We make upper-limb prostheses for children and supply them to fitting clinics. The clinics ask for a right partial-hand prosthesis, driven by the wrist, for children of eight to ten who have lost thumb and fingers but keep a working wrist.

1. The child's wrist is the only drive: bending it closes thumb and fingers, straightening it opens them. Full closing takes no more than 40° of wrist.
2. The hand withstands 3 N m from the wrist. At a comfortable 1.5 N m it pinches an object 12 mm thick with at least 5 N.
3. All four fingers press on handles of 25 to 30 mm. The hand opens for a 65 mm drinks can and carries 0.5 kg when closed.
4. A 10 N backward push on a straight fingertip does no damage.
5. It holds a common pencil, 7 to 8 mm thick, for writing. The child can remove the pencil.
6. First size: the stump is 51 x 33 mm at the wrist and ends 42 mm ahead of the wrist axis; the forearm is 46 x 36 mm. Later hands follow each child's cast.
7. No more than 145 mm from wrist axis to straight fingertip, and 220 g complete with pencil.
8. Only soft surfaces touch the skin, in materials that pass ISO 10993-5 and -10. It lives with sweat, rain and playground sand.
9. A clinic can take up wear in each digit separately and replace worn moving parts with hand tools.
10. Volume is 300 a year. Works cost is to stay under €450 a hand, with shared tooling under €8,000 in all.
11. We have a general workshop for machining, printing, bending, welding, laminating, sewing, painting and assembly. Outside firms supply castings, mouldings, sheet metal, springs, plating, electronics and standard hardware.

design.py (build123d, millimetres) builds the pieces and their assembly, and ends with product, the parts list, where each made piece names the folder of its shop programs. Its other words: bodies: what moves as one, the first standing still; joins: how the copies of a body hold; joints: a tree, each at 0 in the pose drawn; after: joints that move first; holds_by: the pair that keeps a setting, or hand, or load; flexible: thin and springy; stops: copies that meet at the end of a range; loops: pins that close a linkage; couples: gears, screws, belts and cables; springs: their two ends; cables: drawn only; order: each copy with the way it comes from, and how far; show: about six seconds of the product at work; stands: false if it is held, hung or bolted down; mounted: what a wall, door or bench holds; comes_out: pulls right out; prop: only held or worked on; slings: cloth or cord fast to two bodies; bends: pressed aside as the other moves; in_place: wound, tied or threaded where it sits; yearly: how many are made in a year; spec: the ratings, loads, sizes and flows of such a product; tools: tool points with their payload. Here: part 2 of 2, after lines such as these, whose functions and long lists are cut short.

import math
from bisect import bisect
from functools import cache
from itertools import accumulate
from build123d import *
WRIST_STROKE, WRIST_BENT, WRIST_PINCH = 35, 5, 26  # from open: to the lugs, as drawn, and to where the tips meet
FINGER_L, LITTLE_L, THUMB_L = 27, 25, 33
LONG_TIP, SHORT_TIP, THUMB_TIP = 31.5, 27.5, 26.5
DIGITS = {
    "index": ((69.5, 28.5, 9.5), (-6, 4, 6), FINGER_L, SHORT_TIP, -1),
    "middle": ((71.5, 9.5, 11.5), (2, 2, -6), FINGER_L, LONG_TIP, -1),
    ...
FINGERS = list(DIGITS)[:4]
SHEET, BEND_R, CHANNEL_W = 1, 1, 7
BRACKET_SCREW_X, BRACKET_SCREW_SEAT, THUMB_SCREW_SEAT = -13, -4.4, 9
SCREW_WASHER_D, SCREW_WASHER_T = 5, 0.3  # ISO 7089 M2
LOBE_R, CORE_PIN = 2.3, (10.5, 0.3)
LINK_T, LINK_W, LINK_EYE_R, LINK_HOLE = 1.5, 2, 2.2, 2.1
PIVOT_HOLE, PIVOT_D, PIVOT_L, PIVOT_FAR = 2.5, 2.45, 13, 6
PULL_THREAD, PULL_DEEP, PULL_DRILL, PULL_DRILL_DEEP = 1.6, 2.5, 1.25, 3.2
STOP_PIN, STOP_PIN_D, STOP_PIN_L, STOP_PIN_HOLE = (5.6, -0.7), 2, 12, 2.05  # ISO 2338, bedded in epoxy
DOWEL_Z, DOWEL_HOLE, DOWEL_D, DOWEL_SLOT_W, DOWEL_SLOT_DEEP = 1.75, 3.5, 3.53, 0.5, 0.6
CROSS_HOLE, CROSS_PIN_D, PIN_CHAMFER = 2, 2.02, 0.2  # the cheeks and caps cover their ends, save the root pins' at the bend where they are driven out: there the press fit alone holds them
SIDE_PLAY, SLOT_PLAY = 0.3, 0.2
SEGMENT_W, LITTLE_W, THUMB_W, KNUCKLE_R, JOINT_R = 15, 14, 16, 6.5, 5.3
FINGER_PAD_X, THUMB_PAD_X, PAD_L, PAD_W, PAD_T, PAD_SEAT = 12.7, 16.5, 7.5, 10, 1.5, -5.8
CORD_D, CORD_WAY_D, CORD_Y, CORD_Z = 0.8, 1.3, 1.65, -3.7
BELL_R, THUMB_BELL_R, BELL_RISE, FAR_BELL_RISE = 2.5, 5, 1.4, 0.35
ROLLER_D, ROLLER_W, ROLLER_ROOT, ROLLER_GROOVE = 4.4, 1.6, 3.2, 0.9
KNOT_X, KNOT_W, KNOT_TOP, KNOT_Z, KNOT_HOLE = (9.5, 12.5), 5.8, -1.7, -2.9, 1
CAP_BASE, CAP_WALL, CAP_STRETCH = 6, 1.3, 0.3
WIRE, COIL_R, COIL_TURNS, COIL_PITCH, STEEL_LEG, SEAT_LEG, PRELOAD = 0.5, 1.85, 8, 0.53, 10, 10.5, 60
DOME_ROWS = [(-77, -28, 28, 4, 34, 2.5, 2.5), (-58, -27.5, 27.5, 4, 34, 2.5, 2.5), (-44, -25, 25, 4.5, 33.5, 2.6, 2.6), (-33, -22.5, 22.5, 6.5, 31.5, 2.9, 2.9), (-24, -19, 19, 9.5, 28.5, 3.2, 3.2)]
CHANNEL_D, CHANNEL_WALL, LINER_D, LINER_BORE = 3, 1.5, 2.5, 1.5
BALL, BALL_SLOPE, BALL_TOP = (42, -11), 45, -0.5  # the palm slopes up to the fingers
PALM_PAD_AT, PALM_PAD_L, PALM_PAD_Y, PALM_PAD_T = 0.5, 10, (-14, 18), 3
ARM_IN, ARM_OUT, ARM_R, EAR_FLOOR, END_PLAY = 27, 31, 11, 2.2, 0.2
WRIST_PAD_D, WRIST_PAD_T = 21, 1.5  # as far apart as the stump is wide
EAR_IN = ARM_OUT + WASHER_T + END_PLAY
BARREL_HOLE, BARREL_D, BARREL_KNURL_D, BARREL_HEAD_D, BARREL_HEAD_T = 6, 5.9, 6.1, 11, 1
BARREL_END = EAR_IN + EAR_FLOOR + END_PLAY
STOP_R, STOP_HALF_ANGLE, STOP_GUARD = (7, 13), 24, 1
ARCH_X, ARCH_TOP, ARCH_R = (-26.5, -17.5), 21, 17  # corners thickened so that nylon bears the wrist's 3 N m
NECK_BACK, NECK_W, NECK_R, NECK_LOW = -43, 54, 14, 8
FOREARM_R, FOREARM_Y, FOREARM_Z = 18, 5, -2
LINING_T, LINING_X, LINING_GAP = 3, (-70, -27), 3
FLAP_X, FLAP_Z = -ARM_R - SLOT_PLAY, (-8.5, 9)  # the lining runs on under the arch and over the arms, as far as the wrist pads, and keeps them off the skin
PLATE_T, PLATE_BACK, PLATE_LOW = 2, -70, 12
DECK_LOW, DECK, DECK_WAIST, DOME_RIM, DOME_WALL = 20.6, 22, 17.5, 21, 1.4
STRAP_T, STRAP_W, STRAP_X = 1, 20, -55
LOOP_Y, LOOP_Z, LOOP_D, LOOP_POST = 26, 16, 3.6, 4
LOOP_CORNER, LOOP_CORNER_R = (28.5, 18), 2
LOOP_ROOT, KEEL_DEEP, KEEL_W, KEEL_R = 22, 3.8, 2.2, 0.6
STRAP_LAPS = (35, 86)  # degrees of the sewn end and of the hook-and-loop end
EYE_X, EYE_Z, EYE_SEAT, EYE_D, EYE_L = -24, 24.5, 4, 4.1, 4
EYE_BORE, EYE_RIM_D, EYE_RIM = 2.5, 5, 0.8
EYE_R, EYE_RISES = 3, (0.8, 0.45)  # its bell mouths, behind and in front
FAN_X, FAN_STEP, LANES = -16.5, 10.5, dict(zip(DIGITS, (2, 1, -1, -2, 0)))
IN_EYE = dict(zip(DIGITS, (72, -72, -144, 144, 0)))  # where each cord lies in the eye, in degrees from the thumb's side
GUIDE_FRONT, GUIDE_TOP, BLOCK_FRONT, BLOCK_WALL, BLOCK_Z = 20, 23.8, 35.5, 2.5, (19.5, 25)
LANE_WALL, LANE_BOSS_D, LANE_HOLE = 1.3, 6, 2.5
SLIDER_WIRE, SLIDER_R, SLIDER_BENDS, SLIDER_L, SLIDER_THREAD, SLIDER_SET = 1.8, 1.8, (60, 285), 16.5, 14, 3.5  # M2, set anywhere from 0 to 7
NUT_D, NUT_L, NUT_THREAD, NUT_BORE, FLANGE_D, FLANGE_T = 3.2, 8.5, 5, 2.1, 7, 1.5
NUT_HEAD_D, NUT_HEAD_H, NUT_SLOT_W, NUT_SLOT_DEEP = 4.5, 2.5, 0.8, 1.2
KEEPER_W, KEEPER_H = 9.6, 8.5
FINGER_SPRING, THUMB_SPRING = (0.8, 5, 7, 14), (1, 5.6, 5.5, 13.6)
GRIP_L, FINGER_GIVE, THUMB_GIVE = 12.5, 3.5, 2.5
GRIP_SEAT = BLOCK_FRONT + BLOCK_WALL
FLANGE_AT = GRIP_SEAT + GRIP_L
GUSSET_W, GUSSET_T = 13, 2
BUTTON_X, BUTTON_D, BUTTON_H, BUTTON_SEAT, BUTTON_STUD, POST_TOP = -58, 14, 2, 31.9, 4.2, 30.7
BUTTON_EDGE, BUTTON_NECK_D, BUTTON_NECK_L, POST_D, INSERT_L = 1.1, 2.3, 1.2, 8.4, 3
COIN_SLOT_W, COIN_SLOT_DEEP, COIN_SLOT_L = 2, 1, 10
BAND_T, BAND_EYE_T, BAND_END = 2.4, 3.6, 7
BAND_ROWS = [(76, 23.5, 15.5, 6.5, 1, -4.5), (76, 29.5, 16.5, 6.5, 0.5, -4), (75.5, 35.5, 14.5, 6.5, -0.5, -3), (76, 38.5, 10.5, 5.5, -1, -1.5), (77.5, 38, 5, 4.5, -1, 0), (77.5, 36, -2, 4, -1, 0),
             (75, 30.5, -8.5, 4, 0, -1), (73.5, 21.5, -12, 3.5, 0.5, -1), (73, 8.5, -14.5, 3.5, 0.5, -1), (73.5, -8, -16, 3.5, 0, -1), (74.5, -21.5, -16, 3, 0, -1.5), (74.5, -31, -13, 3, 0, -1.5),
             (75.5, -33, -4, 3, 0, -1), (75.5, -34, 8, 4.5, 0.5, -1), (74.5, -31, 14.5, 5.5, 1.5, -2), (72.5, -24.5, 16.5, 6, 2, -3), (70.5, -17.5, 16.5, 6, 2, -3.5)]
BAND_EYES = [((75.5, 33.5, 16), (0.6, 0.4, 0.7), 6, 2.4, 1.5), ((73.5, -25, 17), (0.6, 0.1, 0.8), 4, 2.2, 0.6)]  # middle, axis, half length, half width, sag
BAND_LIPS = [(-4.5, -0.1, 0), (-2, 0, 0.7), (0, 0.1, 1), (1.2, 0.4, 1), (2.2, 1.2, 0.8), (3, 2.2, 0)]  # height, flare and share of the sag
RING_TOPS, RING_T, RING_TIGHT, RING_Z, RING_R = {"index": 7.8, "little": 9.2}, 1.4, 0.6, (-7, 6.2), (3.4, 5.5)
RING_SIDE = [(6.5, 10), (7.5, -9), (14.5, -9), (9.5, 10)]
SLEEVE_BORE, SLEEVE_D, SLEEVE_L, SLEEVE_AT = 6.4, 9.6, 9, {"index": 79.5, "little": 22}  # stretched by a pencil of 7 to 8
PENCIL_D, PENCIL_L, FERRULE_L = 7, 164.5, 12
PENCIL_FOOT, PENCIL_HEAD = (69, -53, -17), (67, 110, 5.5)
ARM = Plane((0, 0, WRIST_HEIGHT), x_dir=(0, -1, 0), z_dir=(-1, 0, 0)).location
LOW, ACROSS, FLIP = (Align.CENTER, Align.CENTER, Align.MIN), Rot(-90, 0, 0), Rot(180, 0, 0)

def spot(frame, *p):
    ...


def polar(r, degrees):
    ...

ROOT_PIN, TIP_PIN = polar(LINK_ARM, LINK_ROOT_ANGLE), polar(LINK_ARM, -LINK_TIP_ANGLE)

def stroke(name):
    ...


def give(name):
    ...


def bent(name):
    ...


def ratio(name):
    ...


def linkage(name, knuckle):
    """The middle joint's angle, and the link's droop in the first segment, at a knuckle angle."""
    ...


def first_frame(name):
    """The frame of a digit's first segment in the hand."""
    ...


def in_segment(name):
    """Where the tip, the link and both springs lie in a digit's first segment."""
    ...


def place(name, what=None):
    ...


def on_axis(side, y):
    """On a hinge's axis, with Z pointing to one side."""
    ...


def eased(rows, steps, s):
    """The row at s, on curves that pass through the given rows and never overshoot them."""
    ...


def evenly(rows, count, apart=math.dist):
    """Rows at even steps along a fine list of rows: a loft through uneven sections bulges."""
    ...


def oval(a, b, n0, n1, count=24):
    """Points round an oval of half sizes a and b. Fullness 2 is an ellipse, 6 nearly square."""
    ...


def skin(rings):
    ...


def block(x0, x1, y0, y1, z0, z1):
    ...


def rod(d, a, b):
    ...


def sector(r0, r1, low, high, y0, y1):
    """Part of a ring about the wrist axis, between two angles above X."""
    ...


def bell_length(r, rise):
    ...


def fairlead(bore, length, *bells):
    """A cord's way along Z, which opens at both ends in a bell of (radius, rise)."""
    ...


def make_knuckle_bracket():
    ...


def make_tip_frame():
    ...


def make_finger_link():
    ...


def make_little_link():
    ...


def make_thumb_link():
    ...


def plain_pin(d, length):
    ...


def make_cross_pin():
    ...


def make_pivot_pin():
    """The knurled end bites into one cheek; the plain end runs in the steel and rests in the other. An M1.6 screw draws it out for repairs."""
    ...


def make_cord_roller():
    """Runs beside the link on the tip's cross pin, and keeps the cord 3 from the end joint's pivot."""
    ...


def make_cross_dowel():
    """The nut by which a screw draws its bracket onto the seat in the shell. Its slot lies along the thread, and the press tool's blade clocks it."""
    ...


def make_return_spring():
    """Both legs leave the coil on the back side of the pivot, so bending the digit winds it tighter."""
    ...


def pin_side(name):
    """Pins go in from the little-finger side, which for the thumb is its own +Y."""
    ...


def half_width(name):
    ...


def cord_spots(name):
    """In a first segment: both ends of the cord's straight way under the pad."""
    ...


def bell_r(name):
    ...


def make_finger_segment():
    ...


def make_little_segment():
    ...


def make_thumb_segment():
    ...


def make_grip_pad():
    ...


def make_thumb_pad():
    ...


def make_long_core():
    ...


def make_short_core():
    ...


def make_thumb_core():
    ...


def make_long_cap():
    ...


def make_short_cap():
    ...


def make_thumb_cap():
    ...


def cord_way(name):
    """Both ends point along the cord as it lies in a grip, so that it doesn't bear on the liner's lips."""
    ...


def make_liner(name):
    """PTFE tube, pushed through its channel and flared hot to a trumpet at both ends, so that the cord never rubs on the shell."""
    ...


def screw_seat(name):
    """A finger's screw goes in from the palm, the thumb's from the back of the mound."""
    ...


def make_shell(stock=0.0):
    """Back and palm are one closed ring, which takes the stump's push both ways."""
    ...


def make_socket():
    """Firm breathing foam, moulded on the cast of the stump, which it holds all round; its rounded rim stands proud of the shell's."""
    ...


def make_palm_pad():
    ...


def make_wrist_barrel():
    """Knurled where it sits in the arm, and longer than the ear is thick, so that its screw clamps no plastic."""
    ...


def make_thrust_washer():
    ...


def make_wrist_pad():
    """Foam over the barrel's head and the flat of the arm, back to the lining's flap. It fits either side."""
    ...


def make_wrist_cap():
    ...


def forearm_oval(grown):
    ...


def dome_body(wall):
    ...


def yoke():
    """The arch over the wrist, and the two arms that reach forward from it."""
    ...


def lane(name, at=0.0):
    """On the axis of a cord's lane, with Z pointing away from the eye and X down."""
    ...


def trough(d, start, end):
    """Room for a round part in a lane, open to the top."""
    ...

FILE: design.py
def adjuster_block():
    back, guide = FLANGE_AT + FLANGE_T + BLOCK_WALL, SLIDER_WIRE / 2 + SIDE_PLAY + LANE_WALL
    narrow, wide = (d / 2 + SIDE_PLAY + LANE_WALL for d in (FINGER_SPRING[1], FLANGE_D))
    with BuildPart() as fan:
        for outline, low, top in (([(GUIDE_FRONT, guide), (GRIP_SEAT, narrow)], DECK_LOW, GUIDE_TOP), ([(BLOCK_FRONT, narrow), (FLANGE_AT - FINGER_GIVE - LANE_WALL, wide), (back, wide)], *BLOCK_Z)):
            with BuildSketch(Plane((FAN_X, 0, low))):
                with Locations(*(Rot(0, 0, 180 - FAN_STEP * k) for k in LANES.values())):
                    Polygon(*((x, -y) for x, y in outline), *outline[::-1], align=None)
            extrude(amount=top - low)
        add(dome_body(DOME_WALL + SIDE_PLAY), mode=Mode.INTERSECT)
        with Locations(*(lane(name, BLOCK_FRONT) for name in DIGITS)):
            Cylinder(LANE_BOSS_D / 2, BLOCK_WALL, align=LOW)
        with Locations((BUTTON_X, 0, DECK)):
            Cylinder(POST_D / 2, POST_TOP - DECK, align=LOW)
    return fan.part


def lane_room(name):
    """A groove keys the slider's eye, and the nut floats on its spring between two shoulders.

    The thumb's spring lies under the dome's post, so its lane is loaded from behind and shut by the keeper.
    """
    half, end, floor = SLIDER_WIRE / 2 + SIDE_PLAY, FLANGE_AT + FLANGE_T, FLANGE_D / 2 + SIDE_PLAY
    rooms = [block(-5, SLIDER_R + half, -w, w, BLOCK_FRONT - slider_eye() - SLIDER_R - half, to) for w, to in ((half, BLOCK_FRONT), (2 * half, GUIDE_FRONT))]
    rooms.append(rod(LANE_HOLE, (0, 0, BLOCK_FRONT), (0, 0, FLANGE_AT)))
    if name == "thumb":
        slot = KEEPER_W / 2 + SLOT_PLAY
        rooms += [rod(THUMB_SPRING[1] + 2 * SIDE_PLAY, (0, 0, GRIP_SEAT), (0, 0, FLANGE_AT)), trough(FLANGE_D, FLANGE_AT - THUMB_GIVE, end + NUT_L),
                  block(-5, floor, -slot, slot, end - SIDE_PLAY, end + SHEET), block(0, FLANGE_D, -floor, floor, end + BLOCK_WALL, end + NUT_L)]
    else:
        rooms += [trough(FINGER_SPRING[1], GRIP_SEAT, FLANGE_AT), trough(FLANGE_D, FLANGE_AT - FINGER_GIVE, end), trough(NUT_HEAD_D, end, end + BLOCK_WALL)]
    return [room.moved(lane(name)) for room in rooms]


def strap_loop(reach):
    """Takes the wrist's torque into the strap. Its two posts join saddle and deck, and its bar has a keel between the strap's plies."""
    with BuildPart() as loop:
        for x in (STRAP_X - reach - LOOP_POST, STRAP_X + reach):
            with BuildSketch(Plane.YZ.offset(x)) as post:
                Polygon((FOREARM_Y, PLATE_LOW), (LOOP_CORNER[0], PLATE_LOW), LOOP_CORNER, (LOOP_ROOT, DECK_LOW), (FOREARM_Y, DECK_LOW), align=None)
                fillet(post.vertices().group_by(Axis.X)[-1], LOOP_CORNER_R)
            extrude(amount=LOOP_POST)
        with BuildSketch(Plane.YZ.offset(STRAP_X)) as bar:
            with Locations((LOOP_Y, LOOP_Z)):
                Circle(LOOP_D / 2)
                Polygon((-LOOP_D / 2, 0), (-KEEL_W / 2, -KEEL_DEEP), (KEEL_W / 2, -KEEL_DEEP), (LOOP_D / 2, 0), align=None)
            fillet(bar.vertices().group_by(Axis.Y)[0], KEEL_R)
        extrude(amount=reach, both=True)
    return loop.part


def make_cuff(stock=0.0):
    with BuildPart() as cuff:
        # Saddle on the back of the forearm, with a strap loop on each side
        extrude(forearm_oval(LINING_T + PLATE_T).moved(Pos(PLATE_BACK, 0, 0)), ARCH_X[0] + 1.5 - PLATE_BACK)
        add(block(-90, 0, -40, 40, -40, PLATE_LOW), mode=Mode.SUBTRACT)
        add(block(DOME_ROWS[-1][0] - DOME_WALL - 0.2, 0, -40, 40, DOME_RIM, 40), mode=Mode.SUBTRACT)
        # Neck that carries the wrist's torque from the arch into the saddle
        with BuildSketch(Plane.YZ.offset(NECK_BACK)):
            with Locations((0, ARCH_TOP)):
                RectangleRounded(NECK_W, 30, NECK_R, align=(Align.CENTER, Align.MAX))
        extrude(amount=ARCH_X[0] + 2 - NECK_BACK)
        with BuildSketch(Plane.XZ):
            Polygon((NECK_BACK, -20), (ARCH_X[0] + 2, -20), (ARCH_X[0] + 2, NECK_LOW), (NECK_BACK + 5, PLATE_LOW), (NECK_BACK, PLATE_LOW), align=None)
        extrude(amount=30, both=True, mode=Mode.SUBTRACT)
        reach = STRAP_W / 2 + 1
        add([block(STRAP_X - reach, STRAP_X + reach, side * LOOP_ROOT, side * 40, 0, 40) for side in (1, -1)], mode=Mode.SUBTRACT)  # the strap's way past the keel
        loop = strap_loop(reach)
        add([loop, loop.mirror(Plane.XZ)])
        # Deck inside the dome's rim, open over the loops so that powder falls out
        add(dome_body(DOME_WALL + 0.2) & block(-90, 0, -40, 40, DECK_LOW, DECK).cut(*(block(STRAP_X - reach, STRAP_X + reach, side * DECK_WAIST, side * 40, 0, 40) for side in (1, -1))))
        # The lining's hollow runs right through saddle and neck
        extrude(forearm_oval(LINING_T), -90, mode=Mode.SUBTRACT)
        add(yoke())
        # Seats of the wrist barrels, and notches for the ears' stop lugs, closed on the skin side
        for side in (1, -1):
            with Locations(on_axis(side, ARM_IN + BARREL_HEAD_T)):
                Cylinder(BARREL_HEAD_D / 2 + SLOT_PLAY, 3 * BARREL_HEAD_T, align=(Align.CENTER, Align.CENTER, Align.MAX), mode=Mode.SUBTRACT)
                Cylinder((BARREL_HOLE - stock) / 2, 5, align=LOW, mode=Mode.SUBTRACT)
            notch = sector(STOP_R[0] - SIDE_PLAY, STOP_R[1], WRIST_BENT - WRIST_STROKE - STOP_HALF_ANGLE, WRIST_BENT + STOP_HALF_ANGLE, ARM_IN + STOP_GUARD, EAR_IN)
            add(notch if side > 0 else notch.mirror(Plane.XZ), mode=Mode.SUBTRACT)
        # Adjuster block with a lane for each cord, and the seat of the dome's insert
        add(adjuster_block())
        for name in DIGITS:
            add(lane_room(name), mode=Mode.SUBTRACT)
        add(rod(4, (BUTTON_X, 0, EYE_Z), (BUTTON_X, 0, POST_TOP)), mode=Mode.SUBTRACT)
        # Post of the cord eye, with gussets behind the dome's wall
        with BuildSketch(Plane.YZ.offset(EYE_X)):
            with Locations((0, EYE_Z)):
                Circle(EYE_D / 2 + 1.1)
                Rectangle(EYE_D + 2.2, EYE_Z - DECK_LOW, align=(Align.CENTER, Align.MAX))
        extrude(amount=-EYE_L)
        with BuildSketch(Plane.YZ.offset(EYE_X - EYE_L)):
            Polygon((-GUSSET_W / 2, DECK), (GUSSET_W / 2, DECK), (EYE_D / 2, EYE_Z + EYE_D / 2), (-EYE_D / 2, EYE_Z + EYE_D / 2), align=None)
        extrude(amount=GUSSET_T)
        add(rod(EYE_SEAT - stock, (EYE_X, 0, EYE_Z), (EYE_X - EYE_L, 0, EYE_Z)), mode=Mode.SUBTRACT)
        add(rod(EYE_RIM_D + 0.6, (EYE_X - EYE_L, 0, EYE_Z), (EYE_X - 2 * EYE_L - 2, 0, EYE_Z)), mode=Mode.SUBTRACT)
    return cuff.part


def make_dome():
    with BuildPart() as dome:
        add(dome_body(0))
        fillet(dome.faces().sort_by(Axis.X)[-1].edges(), 1)
        add(dome_body(DOME_WALL).cut(rod(BUTTON_D + 5, (BUTTON_X, 0, POST_TOP), (BUTTON_X, 0, 40))), mode=Mode.SUBTRACT)
        add(block(-90, 0, -40, 40, 0, DOME_RIM), mode=Mode.SUBTRACT)
        with Locations((BUTTON_X, 0, BUTTON_SEAT)):
            Cone(BUTTON_D / 2 + 0.5, BUTTON_D / 2 + 2, 5, align=LOW, mode=Mode.SUBTRACT)
            Hole(1.7, 3)
        with BuildSketch(Plane.YZ.offset(EYE_X + 1)):
            with Locations((0, EYE_Z - 3)):
                SlotCenterToCenter(6, EYE_D + 2.6, rotation=90)
        extrude(amount=-EYE_L - 1.2, mode=Mode.SUBTRACT)
    return dome.part


def make_dome_screw():
    with BuildPart() as button:
        with BuildSketch(Plane.XZ):
            with BuildLine():
                Polyline((0, -BUTTON_STUD), (1.1, -BUTTON_STUD), (1.5, 0.4 - BUTTON_STUD), (1.5, -BUTTON_NECK_L), (BUTTON_NECK_D / 2, -BUTTON_NECK_L), (BUTTON_NECK_D / 2, 0),
                         (BUTTON_D / 2, 0), (BUTTON_D / 2, BUTTON_H), (0, BUTTON_H), close=True)  # M3
            make_face()
        revolve(axis=Axis.Z)
        fillet(button.edges().filter_by(GeomType.CIRCLE).sort_by(Axis.Z)[-1], BUTTON_EDGE)
        with BuildSketch(Plane.XY.offset(BUTTON_H)):
            SlotOverall(COIN_SLOT_L, COIN_SLOT_W)
        extrude(amount=-COIN_SLOT_DEEP, mode=Mode.SUBTRACT)
    return button.part


def slider_eye():
    """How far the middle of a slider's eye lies from the tip of its thread."""
    return SLIDER_L + polar(2 * SLIDER_R, SLIDER_BENDS[0])[1]


def make_slider():
    """An eye screw of round wire, to which the cord is hitched."""
    with BuildPart() as slider:
        with BuildLine(Plane.XZ):
            shank = Line((0, 0), (0, SLIDER_L))
            neck = JernArc(shank @ 1, shank % 1, SLIDER_R, -SLIDER_BENDS[0])
            JernArc(neck @ 1, neck % 1, SLIDER_R, SLIDER_BENDS[1])
        with BuildSketch():
            Circle(SLIDER_WIRE / 2)
        sweep()
        Cylinder(1, SLIDER_THREAD, align=LOW)  # M2, rolled
    return slider.part


def make_adjusting_nut():
    """Draws its slider in like a spoke's nipple. Its shank guides the grip spring, which bears on its flange."""
    top = NUT_L + FLANGE_T + NUT_HEAD_H
    with BuildPart() as nut:
        Cylinder(NUT_D / 2, NUT_L, align=LOW)
        chamfer(nut.edges().sort_by(Axis.Z)[0], PIN_CHAMFER)
        with Locations((0, 0, NUT_L)):
            Cylinder(FLANGE_D / 2, FLANGE_T, align=LOW)
            Cylinder(NUT_HEAD_D / 2, FLANGE_T + NUT_HEAD_H, align=LOW)
        with Locations((0, 0, top)):
            Hole(1)  # M2
            Hole(NUT_BORE / 2, top - NUT_THREAD)
            Box(NUT_SLOT_W, FLANGE_D, 2 * NUT_SLOT_DEEP, mode=Mode.SUBTRACT)
    return nut.part


def grip_spring(wire, outer, *_):
    """Lets the wrist go on, and the other digits close, once this one has met the thing that is held."""
    return make_ring(outer - 2 * wire, outer, 0, GRIP_L)


def make_finger_spring():
    return grip_spring(*FINGER_SPRING)


def make_thumb_spring():
    return grip_spring(*THUMB_SPRING)


def keeper_outline():
    with BuildSketch() as outline:
        with Locations((FLANGE_D / 2 + SIDE_PLAY, 0)):
            RectangleRounded(KEEPER_H, KEEPER_W, 0.8, align=(Align.MAX, Align.CENTER))
        SlotCenterPoint((KEEPER_H, 0), (0, 0), NUT_HEAD_D + 2 * SIDE_PLAY, mode=Mode.SUBTRACT)
    return outline.sketch


def make_keeper():
    """Straddles the head of the thumb's nut. The spring presses it into its slot, and the dome covers it."""
    with BuildPart() as keeper:
        extrude(keeper_outline(), SHEET)
    return keeper.part


def make_cord_eye():
    """Goes in from behind, so that the cords draw its rim against the post."""
    with BuildPart() as eye:
        Cylinder(EYE_RIM_D / 2, EYE_RIM, align=LOW)
        Cylinder(EYE_D / 2, EYE_RIM + EYE_L, align=LOW)
        add(fairlead(EYE_BORE, EYE_RIM + EYE_L, *((EYE_R, rise) for rise in EYE_RISES)), mode=Mode.SUBTRACT)
    return eye.part


def strap_course():
    """The strap's middle line in two courses, from under the forearm to its sewn end and to its hook-and-loop end: a straight's length, or a bend's radius and angle."""
    inner, loop = FOREARM_R + LINING_T + STRAP_T / 2, (LOOP_D + STRAP_T) / 2
    outer, y, z = inner + STRAP_T + 0.05, LOOP_Y - FOREARM_Y, LOOP_Z - FOREARM_Z
    far, toward = math.hypot(y, z), math.degrees(math.atan2(z, y))
    leaves, lands = (toward - math.degrees(math.acos(r / far)) for r in (inner + loop, outer - loop))
    up, down = (math.sqrt(far**2 - r**2) for r in (inner + loop, outer - loop))
    return [[FOREARM_Y, (inner, 90 + leaves), up, (loop, lands - leaves - 180), down, (outer, -lap)] for lap in STRAP_LAPS]


def make_strap():
    with BuildPart() as strap:
        for side, course in zip((-1, 1), strap_course()):
            start = at = Vector(0, FOREARM_Z - FOREARM_R - LINING_T - STRAP_T / 2)
            way = Vector(side, 0)
            with BuildLine() as line:
                for step in course:
                    piece = JernArc(at, way, step[0], side * step[1]) if isinstance(step, tuple) else Line(at, at + way * step)
                    at, way = piece @ 1, piece % 1
            with BuildSketch(Plane.XZ):
                with Locations((STRAP_X, start.Y)):
                    Rectangle(STRAP_W, STRAP_T)
            sweep(path=line.wire().moved(Plane.YZ.offset(STRAP_X).location))
    return strap.part


def make_lining():
    with BuildPart() as lining:
        for grown, mode in ((LINING_T, Mode.ADD), (0, Mode.SUBTRACT)):
            extrude(forearm_oval(grown).moved(Pos(LINING_X[0], 0, 0)), FLAP_X - LINING_X[0], mode=mode)
        # Ahead of the arch only a thin flap runs on over each arm's inner face. The palm side of the wrist stays free to bend
        extrude(forearm_oval(LINING_T - WRIST_PAD_T).moved(Pos(ARCH_X[1], 0, 0)), FLAP_X - ARCH_X[1], mode=Mode.SUBTRACT)
        add([block(LINING_X[1], 0, -40, 40, -40, FLAP_Z[0]), block(ARCH_X[1], 0, -40, 40, FLAP_Z[1], 40)], mode=Mode.SUBTRACT)
        add(block(-90, 0, -LINING_GAP / 2, LINING_GAP / 2, -40, 0), mode=Mode.SUBTRACT)
    return lining.part


# Pencil band

def band_rows(count):
    """The band's sections: middle, half width and half thickness as vectors."""
    steps = [math.dist(a[:3], b[:3]) for a, b in zip(BAND_ROWS, BAND_ROWS[1:])]
    length, rows = sum(steps), []
    fine = [(s, BAND_END * math.sqrt(1 - 0.97 * max(1 - min(s, length - s) / BAND_END, 0) ** 2)) for s in (length * (1 - math.cos(k * math.pi / 200)) / 2 for k in range(201))]
    for s, half in evenly(fine, count):
        near = [eased(BAND_ROWS, steps, s + ds) for ds in (-2, 0, 2)]
        row, way = [sum(v) / 3 for v in zip(*near)], Vector(near[2][:3]) - Vector(near[0][:3])
        thick = BAND_T + (BAND_EYE_T - BAND_T) / (1 + (min(s, length - s) / 24) ** 6)
        rows.append((Vector(row[:3]), Vector(row[3:]) * half / BAND_END, way.cross(Vector(row[3:])).normalized() * thick / 2 * math.sqrt(half / BAND_END)))
    return rows


def finger_ring(name):
    """Each end of the band closes into a ring that is stretched over a first segment."""
    wide, low = 2 * (half_width(name) - RING_TIGHT), RING_Z[0] - RING_T
    with BuildPart() as ring:
        with BuildSketch(Plane.YZ):
            with Locations((0, low)):
                RectangleRounded(wide + 2 * RING_T, RING_TOPS[name] - low, RING_R[0] + RING_T, align=(Align.CENTER, Align.MIN))
                RectangleRounded(wide / 2 + RING_T, RING_R[0] + RING_T, 1.2, align=(Align.MAX if DIGITS[name][4] > 0 else Align.MIN, Align.MIN))
            with BuildLine():
                for z, r in zip(RING_Z, RING_R):
                    FilletPolyline((-wide / 2, 0), (-wide / 2, z), (wide / 2, z), (wide / 2, 0), radius=r)
            make_face(mode=Mode.SUBTRACT)
        extrude(amount=FINGER_L)
        with BuildSketch(Plane.XZ):
            Polygon(*RING_SIDE, align=None)
        extrude(amount=SEGMENT_W, both=True, mode=Mode.INTERSECT)
    return ring.part.moved(first_frame(name))


def pencil_frame():
    return Plane(PENCIL_FOOT, x_dir=(1, 0, 0), z_dir=Vector(PENCIL_HEAD) - Vector(PENCIL_FOOT)).location


def pencil_sleeve(name):
    """A sleeve with the web by which it stands on its ring, beside the finger's cord."""
    middle = pencil_frame() * Pos(0, 0, SLEEVE_AT[name] + SLEEVE_L / 2)
    feet = [spot(middle.inverse() * first_frame(name), x + inward, -DIGITS[name][4] * SLEEVE_L / 2, RING_Z[0] - RING_T / 3) for (x, _), inward in zip(RING_SIDE[1:3], (0.6, -0.8))]
    with BuildPart() as sleeve:
        with BuildSketch():
            Circle(SLEEVE_D / 2)
            along = Vector(0, 0, 1).cross(feet[0] + feet[1]).normalized() * (SLEEVE_D / 2 - 1)
            Polygon(*((p.X, p.Y) for p in (*feet, along, -along)), align=None)
        extrude(amount=SLEEVE_L / 2, both=True)
    return sleeve.part.moved(middle)


def sleeve_bore(name):
    """The pencil's way through a sleeve, and on outward past the band's leg."""
    z0, z1 = (SLEEVE_AT[name] - 2, PENCIL_L) if name == "index" else (-SLEEVE_L, SLEEVE_AT[name] + SLEEVE_L + 2)
    return rod(SLEEVE_BORE, (0, 0, z0), (0, 0, z1)).moved(pencil_frame())


def eye_frame(at, axis):
    return Plane(at, x_dir=Vector(0, 1, 0).cross(Vector(axis)), z_dir=axis).location


def band_eye(at, axis, a, b, sag):
    eye = eye_frame(at, axis)
    return skin([[spot(eye, p * (b + flare), q * (a + flare), z - sag * share * q * q) for p, q in oval(1, 1, 2.3, 2.3, 12)] for z, flare, share in BAND_LIPS])


def solid_band():
    with BuildPart() as band:
        add(skin([[at + wide * p + thick * q for p, q in oval(1, 1, 2.8, 2.8, 12)] for at, wide, thick in band_rows(48)]))
        for name in RING_TOPS:
            add(finger_ring(name))
            add(pencil_sleeve(name))
    return band.part


def make_pencil_band():
    with BuildPart() as band:
        add(solid_band())
        add([*map(sleeve_bore, SLEEVE_AT), *(band_eye(*eye) for eye in BAND_EYES)], mode=Mode.SUBTRACT)
    return band.part


# Bought parts

def make_pencil():
    with BuildPart() as pencil:
        with BuildSketch() as section:
            RegularPolygon(PENCIL_D * 0.9, 3, rotation=100)
            fillet(section.vertices(), PENCIL_D * 0.38)
        extrude(amount=PENCIL_L - FERRULE_L)
    return pencil.part


def make_ferrule():
    with BuildPart() as ferrule:
        Cylinder(PENCIL_D / 2, FERRULE_L, align=LOW)
        with Locations(*[(0, 0, z) for z in (3, 4.5, 8.5, 10)]):
            Torus(PENCIL_D / 2, 0.3, mode=Mode.SUBTRACT)
    return ferrule.part


def make_screw(d, length, head_d, head_h, key, button=False):
    with BuildPart() as screw:
        Cylinder(d / 2, length, align=(Align.CENTER, Align.CENTER, Align.MAX))
        chamfer(screw.edges().sort_by(Axis.Z)[0], 0.12 * d)
        Cylinder(head_d / 2, head_h, align=LOW)
        fillet(screw.edges().sort_by(Axis.Z)[-1], head_h - 0.25 if button else 0.2)
        with BuildSketch(Plane.XY.offset(head_h)):
            RegularPolygon(key / 2, 6, major_radius=False)
        extrude(amount=-1.1, mode=Mode.SUBTRACT)
    return screw.part


def make_ring(bore, d, z0, z1):
    with BuildPart() as ring:
        with BuildSketch(Plane.XY.offset(z0)):
            Circle(d / 2)
            Circle(bore / 2, mode=Mode.SUBTRACT)
        extrude(amount=z1 - z0)
    return ring.part


def across(x, z, length):
    return Pos(x, -length / 2, z) * ACROSS


PENCIL, SLIDER_TIP = ARM * pencil_frame(), BLOCK_FRONT + SLIDER_L - SLIDER_SET
LINK_FLAT, BALL_FACE = across(0, 0, LINK_T), Pos(BALL[0], 0, BALL[1]) * Rot(0, -BALL_SLOPE, 0)

if __name__ == "__main__":
    bracket, frame, spring, cross_pin, pad = make_knuckle_bracket(), make_tip_frame(), make_return_spring(), make_cross_pin(), make_grip_pad()
    finger_segment, finger_link = make_finger_segment(), make_finger_link()
    long_core, short_core, long_cap, short_cap = make_long_core(), make_short_core(), make_long_cap(), make_short_cap()
    barrel, wrist_cap, slider = make_wrist_barrel(), make_wrist_cap(), make_slider()
    pivot_pin, cross_dowel, thrust_washer = make_pivot_pin(), make_cross_dowel(), make_thrust_washer()
    adjusting_nut, finger_spring, wrist_pad = make_adjusting_nut(), make_finger_spring(), make_wrist_pad()
    bracket_screw, wrist_screw = make_screw(2, 10, 3.8, 2, 1.5), make_screw(3, 5, 5.7, 1.65, 2, True)
    screw_washer, steel_washer = make_ring(2.2, SCREW_WASHER_D, 0, SCREW_WASHER_T), make_ring(3.2, 9, 0, 0.8)
    roller, stop_pin = make_cord_roller(), plain_pin(STOP_PIN_D, STOP_PIN_L)
    assembly = Compound(children=[
        ARM * make_cuff(),  # Cuff-1
        ARM * make_dome(),  # Dome-1
        ARM * Pos(BUTTON_X, 0, BUTTON_SEAT) * make_dome_screw(),  # Dome screw-1
        ARM * Pos(BUTTON_X, 0, POST_TOP) * make_ring(3, 4, -INSERT_L, 0),  # Dome insert-1
        ARM * make_lining(),  # Lining-1
        ARM * make_strap(),  # Strap-1
        ARM * Pos(EYE_X - EYE_L - EYE_RIM, 0, EYE_Z) * Rot(0, 90, 0) * make_cord_eye(),  # Cord eye-1
        *[ARM * lane(n, SLIDER_TIP) * FLIP * slider for n in DIGITS],  # Slider
        *[ARM * lane(n, FLANGE_AT - NUT_L) * adjusting_nut for n in DIGITS],  # Adjusting nut
        *[ARM * lane(n, GRIP_SEAT) * finger_spring for n in FINGERS],  # Finger spring
        ARM * lane("thumb", GRIP_SEAT) * make_thumb_spring(),  # Thumb spring-1
        ARM * lane("thumb", FLANGE_AT + FLANGE_T) * make_keeper(),  # Keeper-1
        ARM * make_shell(),  # Shell-1
        ARM * make_socket(),  # Socket-1
        ARM * BALL_FACE * Pos(PALM_PAD_AT, PALM_PAD_Y[0], -PALM_PAD_T) * make_palm_pad(),  # Palm pad-1
        ARM * make_liner("index"),  # Index liner-1
        ARM * make_liner("middle"),  # Middle liner-1
        ARM * make_liner("ring"),  # Ring liner-1
        ARM * make_liner("little"),  # Little liner-1
        ARM * make_liner("thumb"),  # Thumb liner-1
        *[ARM * on_axis(side, ARM_IN) * barrel for side in (1, -1)],  # Wrist barrel
        *[ARM * on_axis(side, ARM_OUT) * thrust_washer for side in (1, -1)],  # Thrust washer
        *[ARM * on_axis(side, BARREL_END) * steel_washer for side in (1, -1)],  # Wrist washer
        *[ARM * on_axis(side, BARREL_END + 0.8) * wrist_screw for side in (1, -1)],  # Wrist screw
        *[ARM * on_axis(side, EAR_IN + EAR_FLOOR) * wrist_cap for side in (1, -1)],  # Wrist cap
        *[ARM * on_axis(side, ARM_IN - WRIST_PAD_T) * wrist_pad for side in (1, -1)],  # Wrist pad
        *[place(n) * bracket for n in DIGITS],  # Knuckle bracket
        *[ARM * screw_seat(n) * screw_washer for n in DIGITS],  # Bracket washer
        *[ARM * screw_seat(n) * Pos(0, 0, SCREW_WASHER_T) * bracket_screw for n in DIGITS],  # Bracket screw
        *[place(n) * across(BRACKET_SCREW_X, DOWEL_Z, CHANNEL_W) * cross_dowel for n in DIGITS],  # Cross dowel
        *[place(n, "segment") * finger_segment for n in FINGERS[:3]],  # Finger segment
        place("little", "segment") * make_little_segment(),  # Little segment-1
        place("thumb", "segment") * make_thumb_segment(),  # Thumb segment-1
        *[place(n, "link") * LINK_FLAT * finger_link for n in FINGERS[:3]],  # Finger link
        place("little", "link") * LINK_FLAT * make_little_link(),  # Little link-1
        place("thumb", "link") * LINK_FLAT * make_thumb_link(),  # Thumb link-1

        *[place(n, "tip") * frame for n in DIGITS],  # Tip frame
        *[place(n, where) * on_axis(-pin_side(n), PIVOT_FAR - PIVOT_L) * pivot_pin for where in (None, "tip") for n in DIGITS],  # Pivot pin
        *[place(n) * across(*ROOT_PIN, CHANNEL_W) * cross_pin for n in DIGITS],  # Cross pin
        *[place(n, "tip") * across(*at, CHANNEL_W) * cross_pin for at in (TIP_PIN, CORE_PIN) for n in DIGITS],  # Cross pin
        *[place(n, where) * spring for where in ("root spring", "tip spring") for n in DIGITS],  # Return spring
        *[place(n, "tip") * Pos(TIP_PIN[0], DIGITS[n][4] * CORD_Y, TIP_PIN[1]) * across(0, 0, ROLLER_W) * roller for n in DIGITS],  # Cord roller
        *[place(n, "segment") * across(*STOP_PIN, STOP_PIN_L) * stop_pin for n in DIGITS],  # Stop pin
        *[place(n, "segment") * Pos(FINGER_PAD_X, 0, PAD_SEAT) * FLIP * pad for n in FINGERS],  # Grip pad
        place("thumb", "segment") * Pos(THUMB_PAD_X, 0, PAD_SEAT) * FLIP * make_thumb_pad(),  # Thumb pad-1
        *[place(n, "tip") * long_core for n in ("middle", "ring")],  # Long core
        *[place(n, "tip") * short_core for n in ("index", "little")],  # Short core
        place("thumb", "tip") * make_thumb_core(),  # Thumb core-1
        place("index", "tip") * short_cap,  # Index cap-1
        place("middle", "tip") * long_cap,  # Middle cap-1
        place("ring", "tip") * long_cap,  # Ring cap-1
        place("little", "tip") * short_cap,  # Little cap-1
        place("thumb", "tip") * make_thumb_cap(),  # Thumb cap-1
        ARM * make_pencil_band(),  # Pencil band-1
        PENCIL * make_pencil(),  # Pencil-1
        PENCIL * Pos(0, 0, PENCIL_L - FERRULE_L) * make_ferrule(),  # Pencil ferrule-1
    ])


# The copies of each digit, by what they are
OWN = {
    "index": ("Finger segment-1", "Finger link-1", "Short core-1", "Grip pad-1", "Finger spring-1"),
    "middle": ("Finger segment-2", "Finger link-2", "Long core-1", "Grip pad-2", "Finger spring-2"),
    "ring": ("Finger segment-3", "Finger link-3", "Long core-2", "Grip pad-3", "Finger spring-3"),
    "little": ("Little segment-1", "Little link-1", "Short core-2", "Grip pad-4", "Finger spring-4"),
    "thumb": ("Thumb segment-1", "Thumb link-1", "Thumb core-1", "Thumb pad-1", "Thumb spring-1"),
}
KIT = {n: {**dict(zip(("segment", "link", "core", "pad", "grip spring"), OWN[n])), "cap": f"{n.title()} cap-1", "liner": f"{n.title()} liner-1", "bracket": f"Knuckle bracket-{k}", "frame": f"Tip frame-{k}",
           "root pivot": f"Pivot pin-{k}", "tip pivot": f"Pivot pin-{k + 5}", "root pin": f"Cross pin-{k}", "tip pin": f"Cross pin-{k + 5}", "core pin": f"Cross pin-{k + 10}",
           "root spring": f"Return spring-{k}", "tip spring": f"Return spring-{k + 5}", "stop pin": f"Stop pin-{k}", "roller": f"Cord roller-{k}",
           "slider": f"Slider-{k}", "nut": f"Adjusting nut-{k}",
           "screw": f"Bracket screw-{k}", "washer": f"Bracket washer-{k}", "dowel": f"Cross dowel-{k}"} for k, n in enumerate(DIGITS, 1)}


def of(n, *what):
    return [KIT[n][k] for k in what]


def xyz(frame, *p):
    return [round(v, 4) for v in spot(frame, *p)]


def way(frame, *d):
    return [round(v, 6) for v in (spot(frame, *d) - frame.position).normalized()]


def each(name, count):
    return [f"{name}-{k + 1}" for k in range(count)]


def put(copies, frame, d, travel):
    return {"put": [copies] if isinstance(copies, str) else copies, "from": way(frame, *d), "travel": travel}


def digit_joints(n):
    axis, middle = way(place(n), 0, 1, 0), linkage(n, bent(n))[0]
    return [
        {"name": f"{n} knuckle", "type": "hinge", "on": "hand", "moves": f"{n} segment", "at": xyz(place(n), 0, 0, 0), "axis": axis, "range": [-bent(n), stroke(n) - bent(n)]},
        {"name": f"{n} end joint", "type": "hinge", "on": f"{n} segment", "moves": f"{n} tip", "at": xyz(place(n, "tip"), 0, 0, 0), "axis": axis, "range": [math.floor(-middle), math.ceil(linkage(n, stroke(n))[0] - middle)]},
        {"name": f"{n} link pin", "type": "hinge", "on": "hand", "moves": f"{n} link", "at": xyz(place(n, "link"), 0, 0, 0), "axis": axis},
    ]


def digit_springs(n):
    half = COIL_TURNS * COIL_PITCH / 2
    return [{"copy": KIT[n][spring], "from": [steel, xyz(place(n, spring), -STEEL_LEG, -half, COIL_R)], "to": [f"{n} segment", xyz(place(n, spring), SEAT_LEG, half, COIL_R)]}
            for spring, steel in (("root spring", "hand"), ("tip spring", f"{n} tip"))]


def cord_tail(n):
    """In the first segment: in by the bell, along the straight way, over the roller, and to the knot in the tip's core."""
    (mouth, far), tip, y = cord_spots(n), in_segment(n)["tip"], DIGITS[n][4] * CORD_Y
    return [(f"{n} segment", mouth + (bell_length(bell_r(n), BELL_RISE) - 1, 0, (CORD_D - CORD_WAY_D) / 2)), (f"{n} segment", far),
            *((f"{n} tip", spot(tip, x, y, z)) for x, z in ((TIP_PIN[0], TIP_PIN[1] + (ROLLER_ROOT + CORD_D) / 2), (CAP_BASE, KNOT_Z), (KNOT_X[0] + 1, KNOT_Z)))]


def cord(n):
    """From the slider straight to the eye, over the wrist and along the liner into the digit. The wrist draws it out of the hand; it runs through the eye only as far as its grip spring gives."""
    path, first = cord_way(n), first_frame(n)
    eye = Vector(EYE_X, 0, EYE_Z) + (0, *polar(0.75, IN_EYE[n]))
    course = [(f"{n} slider", lane(n, SLIDER_TIP - slider_eye() - SLIDER_R - SLIDER_WIRE / 2).position), ("cuff", eye - (EYE_L - 0.5, 0, 0)), ("cuff", eye - (0.8, 0, 0))]
    course += [("hand", path @ (k / 12)) for k in range(13)]
    course += [(on, spot(first, p)) for on, p in cord_tail(n)]
    ahead = [(b[1] - a[1]).normalized() for a, b in zip(course, course[1:])]
    ways = [ahead[0], ahead[0], ahead[2], *(path % (k / 12) for k in range(12)), *(a + b for a, b in zip(ahead[14:], ahead[15:])), ahead[-1]]
    return {"d": CORD_D, "finish": "#9a9c98 plastic", "through": [[on, xyz(ARM, p), way(ARM, d)] for (on, p), d in zip(course, ways)]}


def adjuster_steps(n):
    """A finger's nut drops into its lane with the spring on its shank, the thumb's goes in from behind. The slider is laid into its groove and screwed back into the nut."""
    kit, at = KIT[n], ARM * lane(n)
    seating = [put(f"@{n} nut", at, (0, 0, 1), 24), put("Keeper-1", ARM, (0, 0, 1), 12)] if n == "thumb" else [put(f"@{n} nut", ARM, (0, 0, 1), 12)]
    moves = [[length * v for v in way(at, *d)] for length, d in ((SLIDER_L - SLIDER_SET + 0.2, (0, 0, -1)), (12, (-1, 0, 0)))]
    return [{"group": f"{n} nut", "steps": [{"put": [kit["nut"]]}, put(kit["grip spring"], at, (0, 0, -1), 14)]}, *seating, {"put": [kit["slider"]], "path": moves}]


def digit_steps(n):
    kit, base, tip, side = KIT[n], place(n), place(n, "tip"), (0, pin_side(n), 0)
    return {"group": n, "steps": [
        {"put": [kit["frame"]]},
        put(kit["core"], tip, (1, 0, 0), 12),
        put(kit["core pin"], tip, side, 14),
        put(kit["tip spring"], tip, (-1, 0, -0.1), 16),
        put(kit["link"], place(n, "link"), (-1, 0, -1), 12),
        put(kit["roller"], tip, (0, 0, -1), 8),
        put(kit["tip pin"], tip, side, 14),
        put(kit["segment"], place(n, "link"), (-1, 0, 0), 50),
        put(kit["tip pivot"], tip, side, 18),
        put(kit["stop pin"], base, side, 18),
        put(kit["root spring"], place(n, "root spring"), (-1, 0, 0), 22),
        put(kit["bracket"], base, (-1, 0, 0.6), 24),
        put(kit["root pin"], base, side, 16),
        put(kit["root pivot"], base, side, 18),
        put(kit["dowel"], base, side, 10),
    ]}


def made(folder, material, finish, **more):
    return {"folder": folder, "material": material, "finish": finish, **more}


def stainless(name, **more):
    return {"bought": name, "material": "stainless steel 304", "finish": "stainless steel", **more}


def thread(d, start, end, male=False):
    return [{"male": male, "d": d, "pitch": {1.6: 0.35, 2: 0.4, 3: 0.5}[d], "from": list(start), "to": list(end)}]


GLOSS, MATT, BLACK, STEEL = "#1a4c9c paint", "#3862b6 rubber", "#262826 rubber", "stainless steel 304"
SIDES = ((1, 1), (2, -1))

product = {
    "name": "Child's wrist-driven hand prosthesis",
    "yearly": 300,
    "pieces": {
        "Cuff": made("cuff", "PA12", GLOSS),
        "Dome": made("dome", "PA12", GLOSS),
        "Dome screw": made("dome_screw", "aluminium 6061-T6", GLOSS, threads=thread(3, (0, 0, -BUTTON_NECK_L), (0, 0, -BUTTON_STUD), True)),
        "Lining": made("lining", "foam", BLACK),
        "Strap": made("strap", "fabric", "black fabric"),
        "Cord eye": made("cord_eye", "acetal (POM)", "black plastic"),
        "Slider": made("slider", STEEL, "stainless steel", threads=thread(2, (0, 0, 0), (0, 0, SLIDER_THREAD), True)),
        "Adjusting nut": made("adjusting_nut", "aluminium 6061-T6", "aluminium", threads=thread(2, (0, 0, 0), (0, 0, NUT_THREAD))),
        "Finger spring": made("finger_spring", "stainless spring steel 301", "stainless steel"),
        "Thumb spring": made("thumb_spring", "stainless spring steel 301", "stainless steel"),
        "Keeper": made("keeper", STEEL, "stainless steel"),
        "Shell": made("shell", "PA12", GLOSS),
        "Socket": made("socket", "foam", BLACK),
        "Palm pad": made("palm_pad", "rubber NBR", MATT),
        "Wrist barrel": made("wrist_barrel", "stainless steel 303", "stainless steel", threads=thread(3, (0, 0, BARREL_END - ARM_IN), (0, 0, 0))),
        "Wrist cap": made("wrist_cap", "silicone", "#1a4c9c plastic"),
        "Wrist pad": made("wrist_pad", "foam", BLACK),
        "Thrust washer": made("thrust_washer", "acetal (POM)", "black plastic"),
        "Knuckle bracket": made("knuckle_bracket", STEEL, "stainless steel"),
        "Cross dowel": made("cross_dowel", "phosphor bronze", "bronze", threads=thread(2, (0, DOWEL_D / 2, CHANNEL_W / 2), (0, -DOWEL_D / 2, CHANNEL_W / 2))),
        "Pivot pin": made("pivot_pin", "phosphor bronze", "bronze", threads=thread(PULL_THREAD, (0, 0, 0), (0, 0, PULL_DEEP))),
        "Cord roller": made("cord_roller", "stainless steel 303", "stainless steel"),
        "Tip frame": made("tip_frame", STEEL, "stainless steel"),
        "Finger segment": made("finger_segment", "PA12", GLOSS),
        "Little segment": made("little_segment", "PA12", GLOSS),
        "Thumb segment": made("thumb_segment", "PA12", GLOSS),
        "Finger link": made("finger_link", STEEL, "stainless steel"),
        "Little link": made("little_link", STEEL, "stainless steel"),
        "Thumb link": made("thumb_link", STEEL, "stainless steel"),
        "Cross pin": made("cross_pin", "phosphor bronze", "bronze"),
        "Return spring": made("return_spring", "stainless spring steel 301", "stainless steel"),
        "Grip pad": made("grip_pad", "rubber NBR", MATT),
        "Thumb pad": made("thumb_pad", "rubber NBR", MATT),
        "Long core": made("long_core", "PA12", "white plastic"),
        "Short core": made("short_core", "PA12", "white plastic"),
        "Thumb core": made("thumb_core", "PA12", "white plastic"),
        "Index cap": made("short_cap", "silicone", BLACK),
        "Middle cap": made("long_cap", "silicone", BLACK),
        "Ring cap": made("long_cap", "silicone", MATT),
        "Little cap": made("short_cap", "silicone", MATT),
        "Thumb cap": made("thumb_cap", "silicone", MATT),
        "Pencil band": made("pencil_band", "silicone", MATT),
        "Bracket screw": stainless("ISO4762 M2x10"),  # with thread locker
        "Bracket washer": stainless("ISO7089 M2"),
        "Stop pin": stainless("ISO2338 2x12"),
        "Wrist screw": stainless("ISO7380 M3x5"),  # with thread locker
        "Wrist washer": stainless("large washer ISO7093 M3, 9 x 0.8", grams=0.35),
        **{f"{n.title()} liner": {"bought": f"PTFE tube {LINER_D} x {LINER_BORE}", "material": "PTFE", "finish": "white plastic", "grams": round(0.007 * cord_way(n).length, 2), "flexible": True} for n in DIGITS},
        "Dome insert": {"bought": f"INSERT M3x{INSERT_L}"},
        "Pencil": {"bought": "three-sided pencil", "material": "cedar", "finish": "black paint", "grams": 3.5, "prop": True},
        "Pencil ferrule": {"bought": "three-sided pencil", "material": "aluminium", "finish": "aluminium", "grams": 0.5, "prop": True},
    },
    "bodies": {
        "cuff": ["Cuff-1"],
        "hand": ["Shell-1", "Socket-1", "Palm pad-1", *each("Wrist cap", 2), *(copy for n in DIGITS for copy in of(n, "liner", "bracket", "screw", "washer", "dowel", "root pin"))],
        **{f"{n} segment": of(n, "segment", "root pivot", "tip pivot", "stop pin", "root spring", "tip spring", "pad") + ["Pencil band-1"] * (n == "index") for n in DIGITS},
        **{f"{n} tip": of(n, "frame", "core", "cap", "tip pin", "core pin", "roller") for n in DIGITS},
        **{f"{n} link": of(n, "link") for n in DIGITS},
        **{f"{n} slider": of(n, "slider", "nut") for n in DIGITS},
        "pencil": ["Pencil-1", "Pencil ferrule-1"],
    },
    "joins": [
        ["Lining-1", "Cuff-1", "glue"], ["Socket-1", "Shell-1", "glue"], ["Palm pad-1", "Shell-1", "glue"], ["Cord eye-1", "Cuff-1", "press"],
        ["Strap-1", "Cuff-1", "sew"],  # sewn to itself round one loop, shut by hook and loop round the other
        ["Dome insert-1", "Cuff-1", "press"],  # knurled and melted in
        *([f"{a}-{k}", b, how] for k, _ in SIDES for a, b, how in (("Wrist barrel", "Cuff-1", "press"), ("Wrist cap", "Shell-1", "snap"), ("Wrist pad", "Cuff-1", "glue"))),
        *([kit[a], kit[b], "press"] for kit in KIT.values() for a, b in (("root pivot", "segment"), ("tip pivot", "segment"), ("root pin", "bracket"), ("dowel", "bracket"), ("tip pin", "frame"), ("core pin", "frame"), ("cap", "core"))),
        *([kit[k], kit["segment"], "glue"] for kit in KIT.values() for k in ("pad", "stop pin")),
        *(["Pencil band-1", KIT[n]["segment"], "tie"] for n in ("index", "little")),  # elastic rings stretched round the segments
    ],
    "joints": [
        {"name": "wrist", "type": "hinge", "on": "cuff", "moves": "hand", "at": xyz(ARM, 0, 0, 0), "axis": way(ARM, 0, 1, 0), "range": [-WRIST_BENT, WRIST_STROKE - WRIST_BENT], "holds_by": "hand", "after": {"pencil": 95}},  # held by the wearer's wrist; it clamps a pencil on its rest, and makes a fist once that is out
        *(joint for n in DIGITS for joint in digit_joints(n)),
        *({"name": f"{n} give", "type": "slide", "on": "cuff", "moves": f"{n} slider", "at": xyz(ARM * lane(n), 0, 0, FLANGE_AT), "axis": way(ARM * lane(n), 0, 0, -1), "range": [0, give(n)]} for n in DIGITS),
        {"name": "pencil", "type": "slide", "on": "hand", "moves": "pencil", "at": xyz(PENCIL, 0, 0, 40), "axis": way(PENCIL, 0, 0, 1), "range": [0, 95], "comes_out": True, "holds_by": ["Pencil band-1", "Pencil-1"]},
    ],
    "stops": [*({"joint": "wrist", "at": at - WRIST_BENT, "between": ["Shell-1", "Cuff-1"]} for at in (0, WRIST_STROKE)),
              *({"joint": f"{n} give", "at": at, "between": [KIT[n]["nut"], "Keeper-1" if n == "thumb" and not at else "Cuff-1"]} for n in DIGITS for at in (0, give(n)))],
    "loops": [{"between": [f"{n} link", f"{n} tip"], "at": xyz(place(n, "tip"), TIP_PIN[0], 0, TIP_PIN[1]), "axis": way(place(n), 0, 1, 0)} for n in DIGITS],
    "couples": [{"follows": f"{n} knuckle", "drive": "wrist", "ratio": ratio(n), "cable": True} for n in DIGITS],  # mean ratios: a digit departs from them by up to 3 degrees
    "springs": [*(spring for n in DIGITS for spring in digit_springs(n)),
                *({"copy": KIT[n]["grip spring"], "from": ["cuff", xyz(ARM * lane(n), 0, 0, GRIP_SEAT)], "to": [f"{n} slider", xyz(ARM * lane(n), 0, 0, FLANGE_AT)]} for n in DIGITS)],
    "slings": [["Pencil band-1", "index segment", "little segment"]],
    # The band is slipped off to hold other things; left on, its empty sleeves fold against the palm in a fist
    "bends": [["Pencil band-1", other] for other in ("Shell-1", "Palm pad-1", *(copy for n in SLEEVE_AT for copy in of(n, "bracket", "screw")))],
    # No supply rails, motors or sensors: the wearer's wrist is the drive. Its 35 degrees draw about 13 of each finger's cord and 11.5 of the thumb's.
    # All four fingers meet a handle of 22 to 30 within 4 degrees of the wrist, and each grip spring gives for 8 degrees or more.
    # Thumb, index and middle finger pinch a thing 12 thick with 6 N at 1.5 N m and 13 N at 3 N m, after the cords' friction.
    # The cords are polyethylene braid rated 400 N, knotted at both ends; the knots are not drawn
    "cables": [cord(n) for n in DIGITS],
    "tools": [{"on": "Middle cap-1", "at": xyz(place("middle", "tip"), LONG_TIP - 7, 0, -7), "payload_kg": 0.5}],
    "order": [
        {"put": ["Shell-1"]},
        *({"put": of(n, "liner"), "in_place": "threaded"} for n in DIGITS),
        put("Socket-1", ARM, (-1, 0, 0), 60),
        *(step for n in DIGITS for step in (digit_steps(n), put(f"@{n}", place(n), (1, 0, 0), 80), *(put(copy, ARM * screw_seat(n), (0, 0, 1), 22) for copy in of(n, "washer", "screw")))),
        {"group": "cuff", "steps": [
            {"put": ["Cuff-1"]},
            put("Dome insert-1", ARM, (0, 0, 1), 6),
            *(step for n in DIGITS for step in adjuster_steps(n)),
            {"put": ["Cord eye-1"], "path": [[0, EYE_L + 0.5, 0], [-12, 0, 0]]},
        ]},
        put("@cuff", ARM, (-1, 0, 0), 35),
        *(step for k, side in SIDES for step in (
            put(f"Thrust washer-{k}", ARM, (0, 0, -1), 22),
            put(f"Wrist barrel-{k}", ARM, (0, -side, 0), 10),
            put(f"Wrist washer-{k}", ARM, (0, side, 0), 8),
            put(f"Wrist screw-{k}", ARM, (0, side, 0), 12),
            put(f"Wrist cap-{k}", ARM, (0, side, 0), 8),
            put(f"Wrist pad-{k}", ARM, (0, -side, 0), 8))),
        *(step for n in DIGITS for step in (put(KIT[n]["pad"], place(n, "segment"), (0, 0, -1), 8), put(KIT[n]["cap"], place(n, "tip"), (1, 0, -0.1), 30))),  # once the cords are threaded and knotted
        put("Palm pad-1", ARM * BALL_FACE, (0, 0, -1), 8),
        put("Lining-1", ARM, (0, 0, -1), 40),
        {"put": ["Strap-1"], "in_place": "threaded"},
        put("Dome-1", ARM, (0, 0, 1), 20),
        put("Dome screw-1", ARM, (0, 0, 1), 12),
        {"put": ["Pencil band-1"], "in_place": "wound"},  # stretched on over the fingertips
        put(["Pencil-1", "Pencil ferrule-1"], PENCIL, (0, 0, 1), 95),
    ],
    "show": [
        {"move": {"pencil": 95}, "seconds": 0.9},
        {"move": {"wrist": -WRIST_BENT}, "seconds": 0.6},
        {"move": {"wrist": WRIST_STROKE - WRIST_BENT}, "seconds": 1.6},
        {"move": {"wrist": -WRIST_BENT}, "seconds": 1.4},
        {"move": {"wrist": 0}, "seconds": 0.5},
        {"move": {"pencil": 0}, "seconds": 0.9},
    ],
    "stands": False,
    "mounted": ["Cuff-1"],  # strapped to the forearm
    "spec": {"grams": 200, "work": [{"drive": "wrist", "by": "hand", "out": f"{n} knuckle", "travel": math.floor(ratio(n) * WRIST_STROKE), "newtons": torque} for n, torque in (("index", 600), ("ring", 250))],
             "loads": [{"on": "Index cap-1", "newtons": 10, "way": way(place("index", "tip"), 0, 0, 1)}, {"joint": "wrist", "newton_metres": 3}]},
}
